**DC bus capacitor bank for a 160 kW motor drive**

**Who needs it**
- A maker of 480 V drives. The bank smooths the DC bus between rectifier and inverter.
- Capacitors age. A technician must swap the bank as one unit.

**Electrical**
- 650 V DC, 700 V when braking
- At least 16,000 µF nominal; ±20 % tolerance accepted
- 250 A direct current through, 140 A rms ripple
- Under 50 nH at the inverter connections
- Creepage 9.5 mm at 650 V, 6.3 mm at 400 V; 2.5 kV test between poles

**Size, handling, surroundings**
- At most 410 wide, 425 deep, 185 mm high; 12 kg
- Fan air at up to 50 °C; capacitors at most 85 °C
- Open live parts accepted: the earthed cabinet guards them
- No permanent bend from 100 N by hand at the top, or 100 N on any M8 connection

**Must fit** (x from the centreline, y rearward, mm)
- Four M6 posts, 30 tall: (±60, −26), (±130, 145)
- Rectifier plus: two lugs with 6.4 holes, onto M6 threads pointing up at (8, −20) and (8, 33)
- Inverter: M8 lugs up to 20 wide, from below and all at one level; plus at (0, 194), minus at (±50, 194). The rectifier's minus leads share the minus bolts
- The drive's two equal discharge resistors sit in series across the bus. A loose M8 lead from their joint reaches the front right quarter; its use is optional
- The drive's air duct is made to suit and can hold the bank's top

**Making and cost**
- 2,000 a year; works cost at most €600
- We are a busbar shop. Tools made only for this product: €20,000 in all
- No hand wiring
- Capacitors come from our contract supplier, without outer insulation

**Design reasoning**

### What 700 V and 16,000 µF ask for
A 400 V electrolytic can cannot bear the bus alone. Two in series see 350 V each at 700 V, if the drive's resistors hold their joint at half voltage, so I use the optional resistor lead. With 9,200 µF cans a pair gives 4,600 µF. Three pairs give 13,800 µF, too little; four give 18,400 µF. Ripple is 140 / 4 = 35 A a can. At 650 V the bank stores ½ × 0.0184 × 650² = 3.9 kJ, so it must be drained before anyone touches it.

### Placing eight cans and joining them

| Choice | Option | Result |
|---|---|---|
| Placing | One row of eight, 89 pitch | 700 mm wide; limit 410 |
| | **Two rows of four** | 344 mm over the cans |
| Conductors | Bars 50 wide, 10 mm apart in air | µ0 × 10 × 300 / 50 ≈ 75 nH, about a fifth less with edge effects; limit 50 |
| | **Sheets 0.5 mm apart** | under 4 nH by the same sum |
| Layers | Three full sheets: plus, midpoint, minus | 1.8 kg more copper; 12.8 kg in all |
| | **Two: plus above, midpoint and minus sharing the lower** | 10.98 kg |

The cost aim also favours two layers, because copper sheet is the dearest material we buy after the capacitors.

The cans stand terminals down. Sleeved, they are 76.9 across, so a pitch of 89 leaves 12.1 mm for air. Each has a 19.5 mm bore, which adds about 23 % to the cooled side surface. Rows 162 apart leave 85 mm for the rectifier leads and front fixings.

The busbar has two windows of 60 × 44, and the midpoint tab sits in the right one. The outer front cans stand 14 mm further forward. This widens the copper between their vent cut-outs and the windows from 9 to 23 mm.

A tie plate 3 mm thick is glued onto the eight can tops, so that they share a push by hand. It has a pad 56 mm square on each can, with a 23 mm hole over the bore. Strips 20 mm wide join the pads and leave most of the air gaps open. Only two strips cross between the rows, at the far left and right, clear of the leads and bolts.

### Two poles in one layer
Every can has its plus terminal to the right. Front cans lie between plus and midpoint, rear cans between midpoint and minus. In the lower layer the midpoint plate reaches back and the minus plate reaches forward, like two combs 12 mm apart.

Under each can a slot 3 × 25 mm runs through the films from bore to safety vent, giving air and vented gas a way down. The bonded flat beside it is only 1.5 mm wide. I therefore count creepage as if the bond had lifted: 4.5 mm of film on each side.

Where a contact passes another pole's plate, the copper stands back 10 mm between plus and minus, and 7 mm to or from the midpoint.

### Copper thickness
The plates are 2.5 mm quarter-hard copper. The tightest place in the plus plate is beside the open hole ahead of its tab: two necks of 16 mm, 80 mm² together. Direct current and ripple make √(250² + 140²) = 287 A, or 3.6 A/mm². At 1.5 mm that would be 6 A/mm². The minus plate narrows to 18 mm there, 45 mm²; if 125 A crosses between its tabs, that is 2.8 A/mm².

### Contacts with no plastic in the clamp
Twelve dishes could raise the lower plate to the terminals, but their level would vary with the forming and the plate's thickness. Solid copper bushes do it instead. One kind serves both layers, turned over for plus. Its shoulder always sits on the plate face next to the inner film, so plate thickness cannot tilt a can.

The bush is 10.5 long. An M6 × 20 screw with a 1.2 mm washer engages 20 − 10.5 − 1.2 = 8.3 mm in a thread 9.5 deep. The smallest contact face is 67 mm², so 35 A makes 0.5 A/mm².

### Connections to the drive
The plus tab is dished 3 mm, which brings its lug face level with the minus tabs. These flank it at 10 mm, keeping the current loop small. Two clinched M6 studs stand on bare pads of the plus plate; the midpoint plate is cut away below their heads.

At each post, two flanged insulating rings meet inside the busbar. The bolt squeezes the rings, not the films.

### Pieces and how they are made

| Piece | Material | Process | What it asks |
|---|---|---|---|
| 3 plates | Copper ETP, tinned | Turret punching | One thickness, round corners, no thin webs |
| 2 inner plies | Adhesive-coated polyester film 0.25 | Steel-rule die | Holes 3 mm or more |
| Top and bottom film | Adhesive-coated polyester film 0.25 | Steel-rule die, then hot press | 45° steps round each plate |
| 16 bushes | Copper ETP, tinned | Turned from bar | A shoulder that sets the height |
| 8 fixing rings | BMC | Compression moulding | 1° draft |
| 8 sleeves | PET heat-shrink tube | Cut, shrunk on | Lips at both ends |
| 8 end discs | Self-adhesive polyester film | Steel-rule die | Cut flat |
| Tie plate | Phenolic paper laminate 3 | Routing | Inner corners of 4 mm radius |

Blanking dies for plates 352 mm wide would use up the tool budget; a turret uses standard punches. Rule dies are cheap, and all four films share one basic outline.

Bought: bare capacitors, labels, M6 studs, screws and toothed conical washers; for the box, a shorting link and an insulating mat. The cans need sleeves because each floats at its own minus pole, up to 400 V from the other row.

### Order of assembly
1. Clinch the studs, press in the bushes and sweat solder into their knurls.
2. On pins through the bushes, stack bottom film, lower plates, two inner plies, plus plate and top film.
3. Cure in the hot press, bond in the rings, test at 2.5 kV.
4. Measure the bare cans and sort them into two rows within 10 % of each other in capacitance. Shrink a sleeve onto each can, then press on its end disc and label.
5. Set them on the bushes, each in its row, and screw from below to 3 N m.
6. Glue the tie plate onto the end discs with epoxy paste, which takes up differences in can height, and let it cure.
7. Measure capacitance and leakage, discharge, bolt a shorting link across the three poles, pack on an insulating mat.

### Check against the brief
- **Voltage:** not shown yet in steady running. With the drive's resistors connected each can sees 350 V, plus or minus half the rows' difference in leakage current times one resistor's value. That shift must stay under 50 V, so I need the resistance from the buyer and the leakage limits from the can's supplier. Just after switch-on the cans share by capacitance; with one row at +20 % and the other at −20 %, braking would put 700 × 1.2 / 2 = 420 V on a can. The cans are therefore sorted so that the two rows differ by at most 10 %, which leaves 700 × 1.1 / 2.1 = 367 V.
- **Capacitance:** met, 18,400 µF nominal.
- **Current, ripple, 85 °C:** to be tested. Loss is estimated at 95 W.
- **Inductance:** to be tested; cans, bushes and tabs add to the sheets' share.
- **Creepage:** met, 10 mm plus to minus and 7 mm to the midpoint. The 2.5 kV test is to be done.
- **Size:** met, 372 × 383.5 × 168.3 mm.
- **Mass:** met, 10.98 kg, of which the tie plate is 0.13 kg.
- **100 N on an M8 connection:** met. The midpoint tab is worst: 100 × 24 / 20.8 = 115 MPa against 200 MPa yield.
- **100 N at the top:** met for the copper, through the tie plate; its glued joints are still to be tested. A can standing alone would miss it. For a push forward or back the moment would be 100 × 156 = 15.6 N m, half on each plate. A 32 mm rear finger would then see 234 MPa against 200 MPa yield, before the 8 mm lap of its tip under the plus plate helps. The front plates would reach about 200 MPa. A sideways push would load the can's two bushes up and down by 15.6 / 0.0317 = 490 N, or 540 MPa at a finger's root 37 mm away.
  - Tied, eight cans share the push. At the plate's top the moment is 100 × 159 = 15.9 N m, or 2.0 N m a can. Forward or back, half of that on a finger of 33.3 mm³ section modulus makes 30 MPa. Sideways, each bush bears 2.0 / 0.0317 = 63 N, and 63 × 37 / 33.3 = 70 MPa. Beyond the fingers' roots the plus plate, bonded above, shares the bending. If one row took the whole push, both figures would double and still stay below yield.
  - A can pushed alone passes 88 N on through about 600 mm² of glue, which is 0.15 MPa. The end disc's own adhesive carries the same push, so a shear test must cover both joints.
  - In the drive the duct holds the cans as well. The bank must be lifted by the busbar.
- **Posts, lugs, threads:** met. Screw heads hang 5 mm below the post tops, 25 mm above the drive's base.
- **Swap as one unit:** met: two nuts, four M8 bolts, four M6 bolts and the duct's hold on the cans. Off the drive the bank rests on its contact screws, so an insulating mat comes in its box. The technician must measure the bank dead before undoing any connection and, as cans left open regain some charge, then bolt a shorting link across its three poles until it is refitted. The link is a bought lead with three M8 lugs; each bank comes with one, which is kept at the drive for the next swap.
- **Safety vents:** open. They face down, so a failing can sprays hot, conducting electrolyte onto the live busbar. Its maker must clear it for standing terminals down, and a venting test at 700 V must show no arc or fire; otherwise the vents must face up, in a new layout. The model below has no cleared can yet, and that holds up its release.
- **No hand wiring:** met; plates and bushes make every connection inside the bank.
- **Cost and tool budget:** not costed. Two layers, turret punching, rule dies and one kind of bush serve them. Before release, parts and labour must be added up against €600, and the dies, ring mould and press tools against €20,000.

design.py (build123d, millimetres) builds the pieces and their assembly, and ends with product, the parts list, where each made piece names the folder of its shop programs. Its other words: bodies: what moves as one, the first standing still; joins: how the copies of a body hold; order: each copy with the way it comes from, and how far; hosted: borne by the machine named in part_of; part_of: the larger machine; yearly: how many are made in a year; spec: the ratings, loads, sizes and flows of such a product; tools: tool points with their payload.

FILE: design.py
"""DC bus capacitor bank: eight capacitors, two in series and four in parallel, on a laminated busbar.

The plus plate is the upper layer of the busbar; the midpoint and minus plates interlock in the lower one.
The films are cut flat; the hot press pinches the outer ones onto the inner round every plate, so that each lies in a pocket of its own.
"""
from build123d import *


# Capacitor, 9200 uF 400 V, hollow core
CAN_D, CAN_H, CAN_EDGE_R = 76.9, 145, 3
SLEEVE_T, SLEEVE_LIP_D = 0.35, 60
BEAD_Z, BEAD_R, BEAD_DEPTH = 11, 8, 0.9
BORE_D, BORE_LIP_R = 19.5, 1.7
NECK_D, NECK_H = 10, 14  # the core tube narrows between the terminals
DISC_D, DISC_HOLE_D, DISC_T, DISC_RAMP = 71, 23, 0.4, 1.5
LABEL_W, LABEL_H, LABEL_Z, LABEL_R, LABEL_T = 26, 78, 66, 3, 0.15
COVER_D, COVER_T, COVER_RECESS = 68, 10, 1
PLUG_D, PLUG_Y = 7, 22  # recess of the safety vent
POST_PITCH, POST_D, POST_H, POST_DEPTH = 31.7, 13, 4, 9.5  # M6 terminals of the 76.9 can
POST_X = POST_PITCH / 2  # plus lies toward +x

# Places of the cans
CAN_PITCH, ROW_Y, OUTER_SHIFT = 89, 81, 14
COLUMNS = [(i - 1.5) * CAN_PITCH for i in range(4)]
FRONT_CANS = [(x, -ROW_Y - (OUTER_SHIFT if abs(x) > CAN_PITCH else 0)) for x in COLUMNS]
REAR_CANS = [(x, ROW_Y) for x in COLUMNS]
CANS = FRONT_CANS + REAR_CANS
TERMINALS = [(x + side * POST_X, y) for x, y in CANS for side in (-1, 1)]

# Tie plate: a pad on each can's top, joined by strips that leave the air gaps and the room between the rows open
TIE_T, TIE_PAD, TIE_W, TIE_R = 3, 56, 20, 4
TIE_X = COLUMNS[-1] + (TIE_PAD - TIE_W) / 2  # the strips between the rows end flush with the outer pads

# Busbar
BUS_W, BUS_FRONT, BUS_REAR, FILM_R, BORDER = 372, -118, 250, 4, 10
COPPER_T, FILM_T, EDGE_GAP = 2.5, 0.25, 0.5
INNER_T = 2 * FILM_T  # the inner film bears the whole bus and is laid in two plies, so that no one flaw shorts it
EDGE_X, COPPER_FRONT, COPPER_REAR, COPPER_R = BUS_W / 2 - BORDER, BUS_FRONT + BORDER, 216, 5
WINDOW_X, WINDOW_Y, WINDOW_H, WINDOW_BORDER = 124, -13, 44, 8
WINDOW_W = 60
WINDOWS = [(-WINDOW_X, WINDOW_Y), (WINDOW_X, WINDOW_Y)]
NOTCH_W, NOTCH_Y = 152, 176  # the films end where the tabs leave
BAY_X, BAY_Y = NOTCH_W / 2 + BORDER, NOTCH_Y - BORDER

# Creepage between poles, which holds even where a pinch lifts
BARRIER, HALF_BARRIER = 10, 7  # from plus to minus, and from either to the midpoint
GAP, AIR_W = 12, 3  # under each can, between its poles, runs a slot from its bore to its safety vent
AIR_END, AIR_RELIEF_W = PLUG_Y + HALF_BARRIER, 21

# Tabs: lug M8. The plus tab is dished to the level of the minus tabs, which flank it for a low inductance.
TAB_Y, DISH_D, DISH_R, LUG_D = 194, 21, 1.2, 8.4
PLUS_TAB_W, MINUS_TAB_W, TAB_PITCH = 50, 30, 50
MID_TAB_W, MID_TAB = 20, (WINDOW_X, -7)  # in the right window, for the drive's balancing resistors

# Pads: two flat openings in the top film bare the plus plate, each round a stud M6.
# The rectifier's two plus leads go on the studs, its two minus leads on the minus tabs
STUD_X, STUD_D, STUD_L = 8, 6, 20
STUDS = [(STUD_X, -20), (STUD_X, 33)]
PAD_L, PAD_STRIP, STRIP_Y = 40, 6.5, 3
PAD_W, PAD_R = 25, 2
PADS = [(STUD_X, STRIP_Y + side * (PAD_STRIP + PAD_L) / 2) for side in (-1, 1)]

# The minus and midpoint plates each reach a finger to every rear can, and on under the plus plate, which stiffens it
FINGER_W, FINGER_REACH = 32, 25
FINGER_Y, SPINE_Y = ROW_Y - FINGER_REACH, ROW_Y + FINGER_REACH + GAP
FINGERS = [(x - GAP / 2 - FINGER_W, x - GAP / 2) for x in COLUMNS]

# Pinched holes: an open one before the plus tab, and four fixings round the centre of mass
PINCH_D, PINCH_FILM_D, OPEN_HOLE = 30, 18, (0, 151)
FIXINGS = [(side * x, y) for x, y in [(60, -26), (130, 145)] for side in (-1, 1)]
FLANGE_D, FLANGE_T, DRAFT = 36, 3, 1

# Contacts
SCREW_D, SCREW_L, HEAD_D, HEAD_H, CLEAR_D = 6, 20, 12, 4.6, 7  # holes to ISO 273 coarse
WASHER_D, WASHER_HOLE_D, WASHER_T = 12, 6.1, 1.2  # conical, pressed flat by its screw
BUSH_D, SEAT_D, INTERFERENCE, BUSH_CHAMFER, STAND_OUT = 14, 12, 0.1, 0.2, 2.5  # the seat is knurled
SEAT_L, PLAY = COPPER_T + STAND_OUT, 0.3
BUSH_H, BUSH_HOLE_D = 2 * SEAT_L + INNER_T, BUSH_D + 2 * PLAY
REACH, HALF_REACH = BUSH_D / 2 + BARRIER, BUSH_D / 2 + HALF_BARRIER

# Levels: the bank lies on its screw heads
LAYER = COPPER_T + INNER_T
Z_BUSH = HEAD_H + WASHER_T
Z_LOWER = Z_BUSH + STAND_OUT
Z_FILM, Z_PLUS = Z_LOWER + COPPER_T, Z_LOWER + LAYER
Z_PAD, Z_CONTACT = Z_PLUS + COPPER_T, Z_BUSH + BUSH_H
Z_CAN = Z_CONTACT + POST_H
Z_TIE = Z_CAN + CAN_H
SPIGOT_L = INNER_T / 2 + COPPER_T + FILM_T

UP = (Align.CENTER, Align.CENTER, Align.MIN)
DOWN = (Align.CENTER, Align.CENTER, Align.MAX)
BACK = (Align.CENTER, Align.MIN)
OVER = (180, 0, 0)


# The cut-outs of the plates, each as (left, front, right, rear); they run out past open edges by RUN_OUT.
RUN_OUT = 2 * COPPER_R


def around(at, width, length):
    return at[0] - width / 2, at[1] - length / 2, at[0] + width / 2, at[1] + length / 2


def front_reliefs(side):
    """Round the other pole's bush, on that side of each front can; the outer two open to the edge."""
    left, right = sorted([side * (POST_X + HALF_REACH), -side * GAP / 2])
    return [(x + left, y - HALF_REACH - (RUN_OUT if y < -ROW_Y else 0), x + right, y + HALF_REACH) for x, y in FRONT_CANS]


def air_reliefs(side, cans):
    left, right = sorted([side * (AIR_RELIEF_W - GAP / 2), -side * GAP / 2])
    return [(x + left, y, x + right, y + AIR_END) for x, y in cans]


def tab_bays(places, width):
    edges = [-BAY_X, *[x + side * width / 2 for x in places for side in (-1, 1)], BAY_X]
    return [(left, BAY_Y, right, COPPER_REAR + RUN_OUT) for left, right in zip(edges[::2], edges[1::2])]


def window(at):
    return around(at, WINDOW_W + 2 * WINDOW_BORDER, WINDOW_H + 2 * WINDOW_BORDER)


def plus_cutouts():
    """The relief under the left rear can opens to the edge, where only a thin web would stay."""
    lefts = [-EDGE_X - RUN_OUT] + [x - POST_X - REACH for x in COLUMNS[1:]]
    rear_reliefs = [(left, y - REACH, x + POST_X + HALF_REACH, y + REACH) for left, (x, y) in zip(lefts, REAR_CANS)]
    return [*map(window, WINDOWS), *front_reliefs(-1), *rear_reliefs, *air_reliefs(-1, CANS), *tab_bays([0], PLUS_TAB_W)]


def midpoint_cutouts():
    left, front, right, rear = window(WINDOWS[1])
    tab_left, tab_end, tab_right, _ = around(MID_TAB, MID_TAB_W, MID_TAB_W)
    round_tab = [(left, front, tab_left, rear), (tab_right, front, right, rear), (tab_left - RUN_OUT, front, tab_right + RUN_OUT, tab_end)]
    round_fingers = [(a - GAP, FINGER_Y - GAP, b + GAP, SPINE_Y) for a, b in FINGERS]
    room = STUD_X - round_fingers[2][0]  # no other pole lies under the studs' heads
    stud_relief = (STUD_X - room, STUDS[0][1] - room, STUD_X + room, FINGER_Y)
    return [window(WINDOWS[0]), *round_tab, *front_reliefs(1), *air_reliefs(1, FRONT_CANS), *round_fingers, stud_relief]


def minus_cutouts():
    between_fingers = [(a[1], FINGER_Y - RUN_OUT, b[0], SPINE_Y) for a, b in zip(FINGERS, FINGERS[1:] + [(EDGE_X + RUN_OUT,)])]
    hole_relief = (*around(OPEN_HOLE, PINCH_D, PINCH_D)[:3], BAY_Y + RUN_OUT)
    return [*between_fingers, hole_relief, *tab_bays([-TAB_PITCH, TAB_PITCH], MINUS_TAB_W)]


def terminals(cans, side):
    return [(x + side * POST_X, y) for x, y in cans]


# The front cans lie between plus and midpoint, the rear ones between midpoint and minus
PLUS = {"span": (COPPER_FRONT, COPPER_REAR), "cutouts": plus_cutouts(), "holes": FIXINGS + [OPEN_HOLE],
        "contacts": terminals(FRONT_CANS, 1), "studs": STUDS, "lugs": [(0, TAB_Y)]}
MID = {"span": (COPPER_FRONT, SPINE_Y - GAP), "cutouts": midpoint_cutouts(), "holes": FIXINGS[:2],
       "contacts": terminals(FRONT_CANS, -1) + terminals(REAR_CANS, 1), "studs": [], "lugs": [MID_TAB]}
MINUS = {"span": (FINGER_Y, COPPER_REAR), "cutouts": minus_cutouts(), "holes": FIXINGS[2:],
         "contacts": terminals(REAR_CANS, -1), "studs": [], "lugs": [(-TAB_PITCH, TAB_Y), (TAB_PITCH, TAB_Y)]}


def copper_outline(pole):
    front, rear = pole["span"]
    with BuildSketch() as outline:
        with Locations((0, front)):
            Rectangle(2 * EDGE_X, rear - front, align=BACK)
        for left, front, right, rear in pole["cutouts"]:
            with Locations((left, front)):
                Rectangle(right - left, rear - front, align=Align.MIN, mode=Mode.SUBTRACT)
        fillet(outline.vertices(), COPPER_R)
        with Locations(pole["holes"]):
            Circle(PINCH_D / 2, mode=Mode.SUBTRACT)
    return outline.sketch


def plate(pole):
    with BuildPart() as part:
        extrude(copper_outline(pole), COPPER_T)
        for places, diameter in [("contacts", SEAT_D - INTERFERENCE), ("studs", STUD_D), ("lugs", LUG_D)]:
            for at in pole[places]:
                with Locations(at):
                    Hole(diameter / 2)
    return part.part


def dish():
    """The room that the plus tab's dish takes under a face at z = 0."""
    floor, mouth = DISH_D / 2, DISH_D / 2 + LAYER
    with BuildPart() as part:
        with BuildSketch(Plane.XZ) as section:
            Polygon((0, -LAYER), (floor, -LAYER), (mouth, 0), (mouth + LAYER, 0), (mouth + LAYER, 1), (0, 1), align=None)
            fillet(section.vertices().filter_by_position(Axis.X, floor, mouth), DISH_R)
        revolve()
        split(bisect_by=Plane.XY, keep=Keep.BOTTOM)
    return part.part


def make_plus_plate():
    hollow = dish()
    with BuildPart() as part:
        add(plate(PLUS))
        with Locations((0, TAB_Y)):
            add(hollow)
        with Locations((0, TAB_Y, COPPER_T)):
            add(hollow, mode=Mode.SUBTRACT)
            Hole(LUG_D / 2)
    return part.part


def make_midpoint_plate():
    return plate(MID)


def make_minus_plate():
    return plate(MINUS)


def film_outline(pads=()):
    with BuildSketch() as outline:
        with Locations((0, BUS_FRONT)):
            Rectangle(BUS_W, BUS_REAR - BUS_FRONT, align=BACK)
        with Locations((0, NOTCH_Y)):
            Rectangle(NOTCH_W, BUS_REAR - NOTCH_Y, align=BACK, mode=Mode.SUBTRACT)
        with Locations(WINDOWS):
            Rectangle(WINDOW_W, WINDOW_H, mode=Mode.SUBTRACT)
        fillet(outline.vertices(), FILM_R)
        with Locations(TERMINALS):
            Circle(BUSH_HOLE_D / 2, mode=Mode.SUBTRACT)
        with Locations([(x, y + PLUG_Y / 2) for x, y in CANS]):
            SlotCenterToCenter(PLUG_Y, AIR_W, rotation=90, mode=Mode.SUBTRACT)
        with Locations(FIXINGS + [OPEN_HOLE]):
            Circle(PINCH_FILM_D / 2, mode=Mode.SUBTRACT)
        for at in pads:
            with Locations(at):
                RectangleRounded(PAD_W, PAD_L, PAD_R, mode=Mode.SUBTRACT)
    return outline.sketch


def pocket(pole):
    """The room that a plate takes in its outer film, which slopes at 45 degrees to the pinch at z = 0."""
    foot = offset(copper_outline(pole), EDGE_GAP + COPPER_T)
    with BuildPart() as part:
        extrude(foot, COPPER_T)
        extrude(foot, -FILM_T)
        chamfer(part.faces().sort_by(Axis.Z)[-1].edges(), COPPER_T)
    return part.part


def pinched(outline, poles):
    pockets = [pocket(pole) for pole in poles]
    with BuildPart() as part:
        extrude(outline, FILM_T)
        with Locations((0, 0, FILM_T)):
            add(pockets)
        add(pockets, mode=Mode.SUBTRACT)
        extrude(outline, COPPER_T + FILM_T, mode=Mode.INTERSECT)
    return part.part


def make_top_film():
    return pinched(film_outline(PADS), [PLUS])


def make_bottom_film():
    return mirror(pinched(film_outline(), [MID, MINUS]), Plane.XY)


def make_inner_film():
    with BuildPart() as part:
        extrude(film_outline(), FILM_T)
    return part.part


def make_bush():
    """Its shoulder sits on the face that lies on the inner film, so no plate's thickness moves its ends off level."""
    with BuildPart() as part:
        Cylinder(SEAT_D / 2, SEAT_L, align=UP)
        with Locations((0, 0, SEAT_L)):
            Cylinder(BUSH_D / 2, BUSH_H - SEAT_L, align=UP)
        ends = part.edges().filter_by(GeomType.CIRCLE).group_by(Axis.Z)
        chamfer(ends[0] + ends[-1], BUSH_CHAMFER)
        Hole(CLEAR_D / 2)
    return part.part


def make_fixing_ring():
    """Two meet at z = 0 and take their bolt's clamp force; their flanges hold the plates between them."""
    with BuildPart() as part:
        with BuildSketch(Plane.XY.offset(SPIGOT_L)):
            Circle(PINCH_FILM_D / 2 - PLAY)
        extrude(amount=-SPIGOT_L, taper=DRAFT)
        with BuildSketch(Plane.XY.offset(SPIGOT_L)):
            Circle(FLANGE_D / 2)
        extrude(amount=FLANGE_T, taper=DRAFT)
        Hole(CLEAR_D / 2)
    return part.part


def can_body(inset):
    """The beaded can, from the outside of its sleeve inward by inset."""
    with BuildPart() as part:
        with Locations((0, 0, inset)):
            Cylinder(CAN_D / 2 - inset, CAN_H - DISC_T - 2 * inset, align=UP)
        fillet(part.edges().filter_by(GeomType.CIRCLE), CAN_EDGE_R - inset)
        with Locations((0, 0, BEAD_Z)):
            Torus(CAN_D / 2 + BEAD_R - BEAD_DEPTH, BEAD_R + inset, mode=Mode.SUBTRACT)
        fillet(part.edges(Select.NEW).filter_by(GeomType.CIRCLE).filter_by(lambda edge: edge.is_closed), BEAD_R - inset)
    return part.part


def make_capacitor_can():
    # Can, core tube and wound foil are one solid
    with BuildPart() as part:
        add(can_body(SLEEVE_T))
        with Locations((0, 0, NECK_H)):
            Cylinder(BORE_D / 2, CAN_H, align=UP, mode=Mode.SUBTRACT)
        fillet(part.faces().sort_by(Axis.Z)[-1].inner_wires()[0].edges(), BORE_LIP_R)
        Cylinder(COVER_D / 2, COVER_RECESS + COVER_T, align=UP, mode=Mode.SUBTRACT)
        Hole(NECK_D / 2)
    return part.part


def make_capacitor_sleeve():
    with BuildPart() as part:
        add(can_body(0))
        add(can_body(SLEEVE_T), mode=Mode.SUBTRACT)
        Hole(SLEEVE_LIP_D / 2)
        Cylinder(COVER_D / 2, COVER_RECESS, align=UP, mode=Mode.SUBTRACT)
    return part.part


def make_capacitor_disc():
    """It lies on the can's floor and steps up over the sleeve's lip."""
    bore, lip, rim = DISC_HOLE_D / 2, SLEEVE_LIP_D / 2, DISC_D / 2
    under = [(bore, -SLEEVE_T), (lip - DISC_RAMP, -SLEEVE_T), (lip, 0), (rim, 0)]
    with BuildPart() as part:
        with BuildSketch(Plane.XZ.shift_origin((0, 0, CAN_H - DISC_T))):
            Polygon(*under, *[(r, z + DISC_T) for r, z in reversed(under)], align=None)
        revolve()
    return part.part


def make_capacitor_label():
    with BuildPart() as part:
        with BuildSketch(Plane.XZ.shift_origin((0, 0, LABEL_Z))):
            RectangleRounded(LABEL_W, LABEL_H, LABEL_R)
        extrude(amount=CAN_D)
        Cylinder(CAN_D / 2 + LABEL_T, CAN_H, align=UP, mode=Mode.INTERSECT)
        Cylinder(CAN_D / 2, CAN_H, align=UP, mode=Mode.SUBTRACT)
    return part.part


def make_capacitor_cover():
    with BuildPart() as part:
        with Locations((0, 0, COVER_RECESS)):
            Cylinder(COVER_D / 2, COVER_T, align=UP)
            with Locations((0, PLUG_Y)):
                Cylinder(PLUG_D / 2, COVER_RECESS, align=UP, mode=Mode.SUBTRACT)
        Hole(NECK_D / 2)
        with GridLocations(POST_PITCH, 0, 2, 1):
            Cylinder(POST_D / 2, COVER_T, align=UP, mode=Mode.SUBTRACT)
    return part.part


def make_capacitor_terminal():
    with BuildPart() as part:
        Cylinder(POST_D / 2, POST_H + COVER_T, align=UP)
        Cylinder(SCREW_D / 2, POST_DEPTH, align=UP, mode=Mode.SUBTRACT)
    return part.part


def make_tie_plate():
    """It ties the cans' tops together, so that all eight share a push by hand."""
    with BuildPart() as part:
        with BuildSketch() as outline:
            with Locations(CANS):
                Rectangle(TIE_PAD, TIE_PAD)
            with Locations([(0, -ROW_Y - OUTER_SHIFT / 2), (0, ROW_Y)]):
                Rectangle(2 * TIE_X, TIE_W)
            with Locations([(-TIE_X, 0), (TIE_X, 0)]):
                Rectangle(TIE_W, 2 * ROW_Y)
            fillet(outline.vertices(), TIE_R)
            with Locations(CANS):
                Circle(DISC_HOLE_D / 2, mode=Mode.SUBTRACT)
        extrude(amount=TIE_T)
    return part.part


def make_stud():
    # Its head sinks flush into the plate and is left undrawn
    with BuildPart() as part:
        Cylinder(STUD_D / 2, STUD_L, align=UP)
        chamfer(part.edges().sort_by(Axis.Z)[-1], STUD_D / 10)
    return part.part


def make_screw():
    with BuildPart() as part:
        Cylinder(HEAD_D / 2, HEAD_H, align=UP)
        fillet(part.edges().sort_by(Axis.Z)[-1], HEAD_H / 2)
        Cylinder(SCREW_D / 2, SCREW_L, align=DOWN)
        with Locations((0, 0, HEAD_H)), PolarLocations(0, 2, angular_range=180):
            Box(SCREW_D, SCREW_D / 5, HEAD_H / 2, align=DOWN, mode=Mode.SUBTRACT)
    return part.part


def make_washer():
    with BuildPart() as part:
        Cylinder(WASHER_D / 2, WASHER_T, align=UP)
        Hole(WASHER_HOLE_D / 2)
    return part.part


if __name__ == "__main__":
    can, sleeve, disc = make_capacitor_can(), make_capacitor_sleeve(), make_capacitor_disc()
    label, cover, terminal = make_capacitor_label(), make_capacitor_cover(), make_capacitor_terminal()
    ply, bush, ring, screw, washer = make_inner_film(), make_bush(), make_fixing_ring(), make_screw(), make_washer()
    can_places = [Location((*at, Z_CAN)) for at in CANS]
    bush_places = [Location((*at, Z_BUSH)) for at in MINUS["contacts"] + MID["contacts"]]
    bush_places += [Location((*at, Z_CONTACT), OVER) for at in PLUS["contacts"]]
    assembly = Compound(children=[
        Location((0, 0, Z_LOWER)) * make_minus_plate(),  # Minus plate-1
        Location((0, 0, Z_LOWER)) * make_midpoint_plate(),  # Midpoint plate-1
        Location((0, 0, Z_PLUS)) * make_plus_plate(),  # Plus plate-1
        Location((0, 0, Z_FILM)) * make_bottom_film(),  # Bottom film-1
        *[Location((0, 0, z)) * ply for z in (Z_FILM, Z_FILM + FILM_T)],  # Inner film
        Location((0, 0, Z_PLUS)) * make_top_film(),  # Top film-1
        *[place * bush for place in bush_places],  # Bush
        *[Location((*at, Z_PLUS)) * make_stud() for at in STUDS],  # Stud
        *[Location((*at, Z_FILM + INNER_T / 2), turn) * ring for turn in (OVER, (0, 0, 0)) for at in FIXINGS],  # Fixing ring
        *[place * can for place in can_places],  # Capacitor can
        *[place * sleeve for place in can_places],  # Capacitor sleeve
        *[place * disc for place in can_places],  # Capacitor end disc
        *[place * label for place in can_places],  # Capacitor label
        *[place * cover for place in can_places],  # Capacitor cover
        *[Location((*at, Z_CONTACT)) * terminal for at in TERMINALS],  # Capacitor terminal
        *[Location((*at, HEAD_H)) * washer for at in TERMINALS],  # Washer
        *[Location((*at, HEAD_H), OVER) * screw for at in TERMINALS],  # Screw
        Location((0, 0, Z_TIE)) * make_tie_plate(),  # Tie plate-1
    ])


def copies(name, first, last):
    return [f"{name}-{n}" for n in range(first, last + 1)]


def put(names, way=1):
    return {"put": names, "from": [0, 0, way], "travel": 40}


def made(names, **words):
    return {name: {"folder": name.lower().replace(" ", "_"), **words} for name in names}


def capacitor(n):
    """The steps that insulate and label one capacitor."""
    return [{"put": [f"Capacitor can-{n}", f"Capacitor cover-{n}", *copies("Capacitor terminal", 2 * n - 1, 2 * n)]},
            {**put([f"Capacitor sleeve-{n}"]), "travel": 2 * CAN_H}, put([f"Capacitor end disc-{n}"]),
            {**put([f"Capacitor label-{n}"]), "from": [0, -1, 0]}]


CAPACITOR = "hollow-core electrolytic capacitor 9200 uF 400 V 85 C, 76.2 x 144, M6 terminals, bare can"
CAN_NUMBERS, STUD_COPIES = range(1, len(CANS) + 1), copies("Stud", 1, len(STUDS))
BUSHES = {"Minus plate-1": copies("Bush", 1, 4), "Midpoint plate-1": copies("Bush", 5, 12), "Plus plate-1": copies("Bush", 13, 16)}
LOWER_RINGS, UPPER_RINGS = copies("Fixing ring", 1, 4), copies("Fixing ring", 5, 8)

product = {
    "name": "DC bus capacitor bank",
    "yearly": 2000,
    # The drive bolts the fixing rings onto posts and clamps the cans. Its resistors, from the midpoint tab to plus and to minus,
    # share the voltage and drain the bank before it is unbolted
    "part_of": "motor drive",
    "pieces": {
        # The plates are quarter-hard, with 200 MPa yield and 25 % elongation, and are never annealed
        **made(["Minus plate", "Midpoint plate", "Plus plate", "Bush"], material="copper ETP", finish="tin"),
        # The films come coated with heat-curing adhesive, and are tested at 2.5 kV once pressed
        **made(["Top film", "Bottom film"], material="polyester film", finish="#ece6dc plastic", set=True),
        **made(["Inner film"], material="polyester film", finish="#ece6dc plastic"),
        **made(["Fixing ring"], material="BMC", finish="#d9d9cc plastic"),
        # Phenolic paper laminate
        **made(["Tie plate"], material="bakelite", finish="#7a4a2b plastic"),
        # The capacitors are bought bare and insulated here: each can floats at its own minus pole, up to 400 V from its neighbours
        **made(["Capacitor sleeve"], material="PET", finish="#0a6ee6 plastic", set=True),
        **made(["Capacitor end disc"], material="polyester film", finish="#303036 plastic", set=True),
        "Capacitor label": {"bought": "self-adhesive polyester label 26 x 78", "material": "PET", "finish": "white plastic", "grams": 0.4},
        "Capacitor can": {"bought": CAPACITOR, "material": "aluminium", "finish": "aluminium", "grams": 780},
        "Capacitor cover": {"bought": CAPACITOR, "material": "bakelite", "finish": "black plastic", "grams": 45},
        "Capacitor terminal": {"bought": CAPACITOR, "material": "aluminium", "finish": "aluminium", "grams": 4,
                               "threads": [{"male": False, "d": SCREW_D, "pitch": 1, "from": [0, 0, 0], "to": [0, 0, POST_DEPTH]}]},
        "Stud": {"bought": "STUD M6x20", "hosted": True},  # the nut comes with the drive's lug
        "Washer": {"bought": "toothed conical spring washer M6, NF E 25-511 Z, 6.1 x 12 x 1.2", "material": "spring steel",
                   "finish": "zinc steel", "grams": 0.8},
        "Screw": {"bought": "ISO7045 M6x20"},
    },
    "bodies": {"bank": []},
    "joins": [
        # The knurl holds each bush; soft solder, sweated into it, conducts
        *[[copy, name, how] for name, bushes in BUSHES.items() for copy in bushes for how in ("press", "solder")],
        *[[copy, "Plus plate-1", "press"] for copy in STUD_COPIES],  # clinched by their ribs
        # The films' own adhesive cures in the hot press, on a jig whose pins locate every plate by its bushes
        *[[name, "Inner film-1", "glue"] for name in ["Minus plate-1", "Midpoint plate-1", "Bottom film-1", "Inner film-2"]],
        *[[name, "Inner film-2", "glue"] for name in ["Plus plate-1", "Top film-1"]],
        ["Minus plate-1", "Bottom film-1", "glue"], ["Midpoint plate-1", "Bottom film-1", "glue"], ["Plus plate-1", "Top film-1", "glue"],
        # The fixing rings are bonded in with epoxy
        *[[copy, film, "glue"] for film, rings in [("Bottom film-1", LOWER_RINGS), ("Top film-1", UPPER_RINGS)] for copy in rings],
        *[[lower, upper, "glue"] for lower, upper in zip(LOWER_RINGS, UPPER_RINGS)],
        # So is the tie plate, onto the end discs
        *[["Tie plate-1", f"Capacitor end disc-{n}", "glue"] for n in CAN_NUMBERS],
        # Disc and label are self-adhesive; the sleeve holds by its shape, shrunk over both ends of its can and into the bead
        *[[f"Capacitor {a}-{n}", f"Capacitor {b}-{n}", "glue"] for n in CAN_NUMBERS
          for a, b in [("end disc", "can"), ("end disc", "sleeve"), ("label", "sleeve")]],
    ],
    "order": [
        {"group": "minus", "steps": [{"put": ["Minus plate-1"]}, put(BUSHES["Minus plate-1"])]},
        {"group": "midpoint", "steps": [{"put": ["Midpoint plate-1"]}, put(BUSHES["Midpoint plate-1"])]},
        {"group": "plus", "steps": [{"put": ["Plus plate-1"]}, put(STUD_COPIES, -1), put(BUSHES["Plus plate-1"], -1)]},
        *[{"group": f"capacitor {n}", "steps": capacitor(n)} for n in CAN_NUMBERS],
        {"put": ["Bottom film-1"]}, put(["@minus"]), put(["@midpoint"]), put(["Inner film-1"]), put(["Inner film-2"]),
        put(["@plus"]), put(["Top film-1"]), put(LOWER_RINGS, -1), put(UPPER_RINGS),
        *[put([f"@capacitor {n}"]) for n in CAN_NUMBERS],
        put(copies("Washer", 1, len(TERMINALS)), -1), put(copies("Screw", 1, len(TERMINALS)), -1),
        put(["Tie plate-1"]),
    ],
    "spec": {
        "volts": 650, "amps": 250, "hz": 0, "ka": 65, "watts_lost": 95, "cooling": "AF", "ip": 0, "grams": 10980,
        "size": [BUS_W, BUS_REAR + ROW_Y + OUTER_SHIFT + CAN_D / 2, Z_TIE + TIE_T],
        "mates": [*[[name, "stud M6", [*at, Z_PAD], [0, 0, 1]] for name, at in zip(STUD_COPIES, STUDS)],
                  *[[name, "lug M8", [*at, Z_LOWER], [0, 0, -1]] for name, pole in zip(BUSHES, (MINUS, MID, PLUS)) for at in pole["lugs"]]],
        "loads": [{"on": "Tie plate-1", "newtons": 100, "way": [0, 1, 0], "at": [0, ROW_Y, Z_TIE + TIE_T]},  # a hand's push
                  {"on": "Plus plate-1", "newtons": 100, "way": [0, 0, -1], "at": [0, TAB_Y, Z_PLUS]}],
        "swap": {"pull": [0, 0, 1], "grip": "Top film-1", "live": False, "tools": True},  # lifted by the busbar, never by a can
    },
}
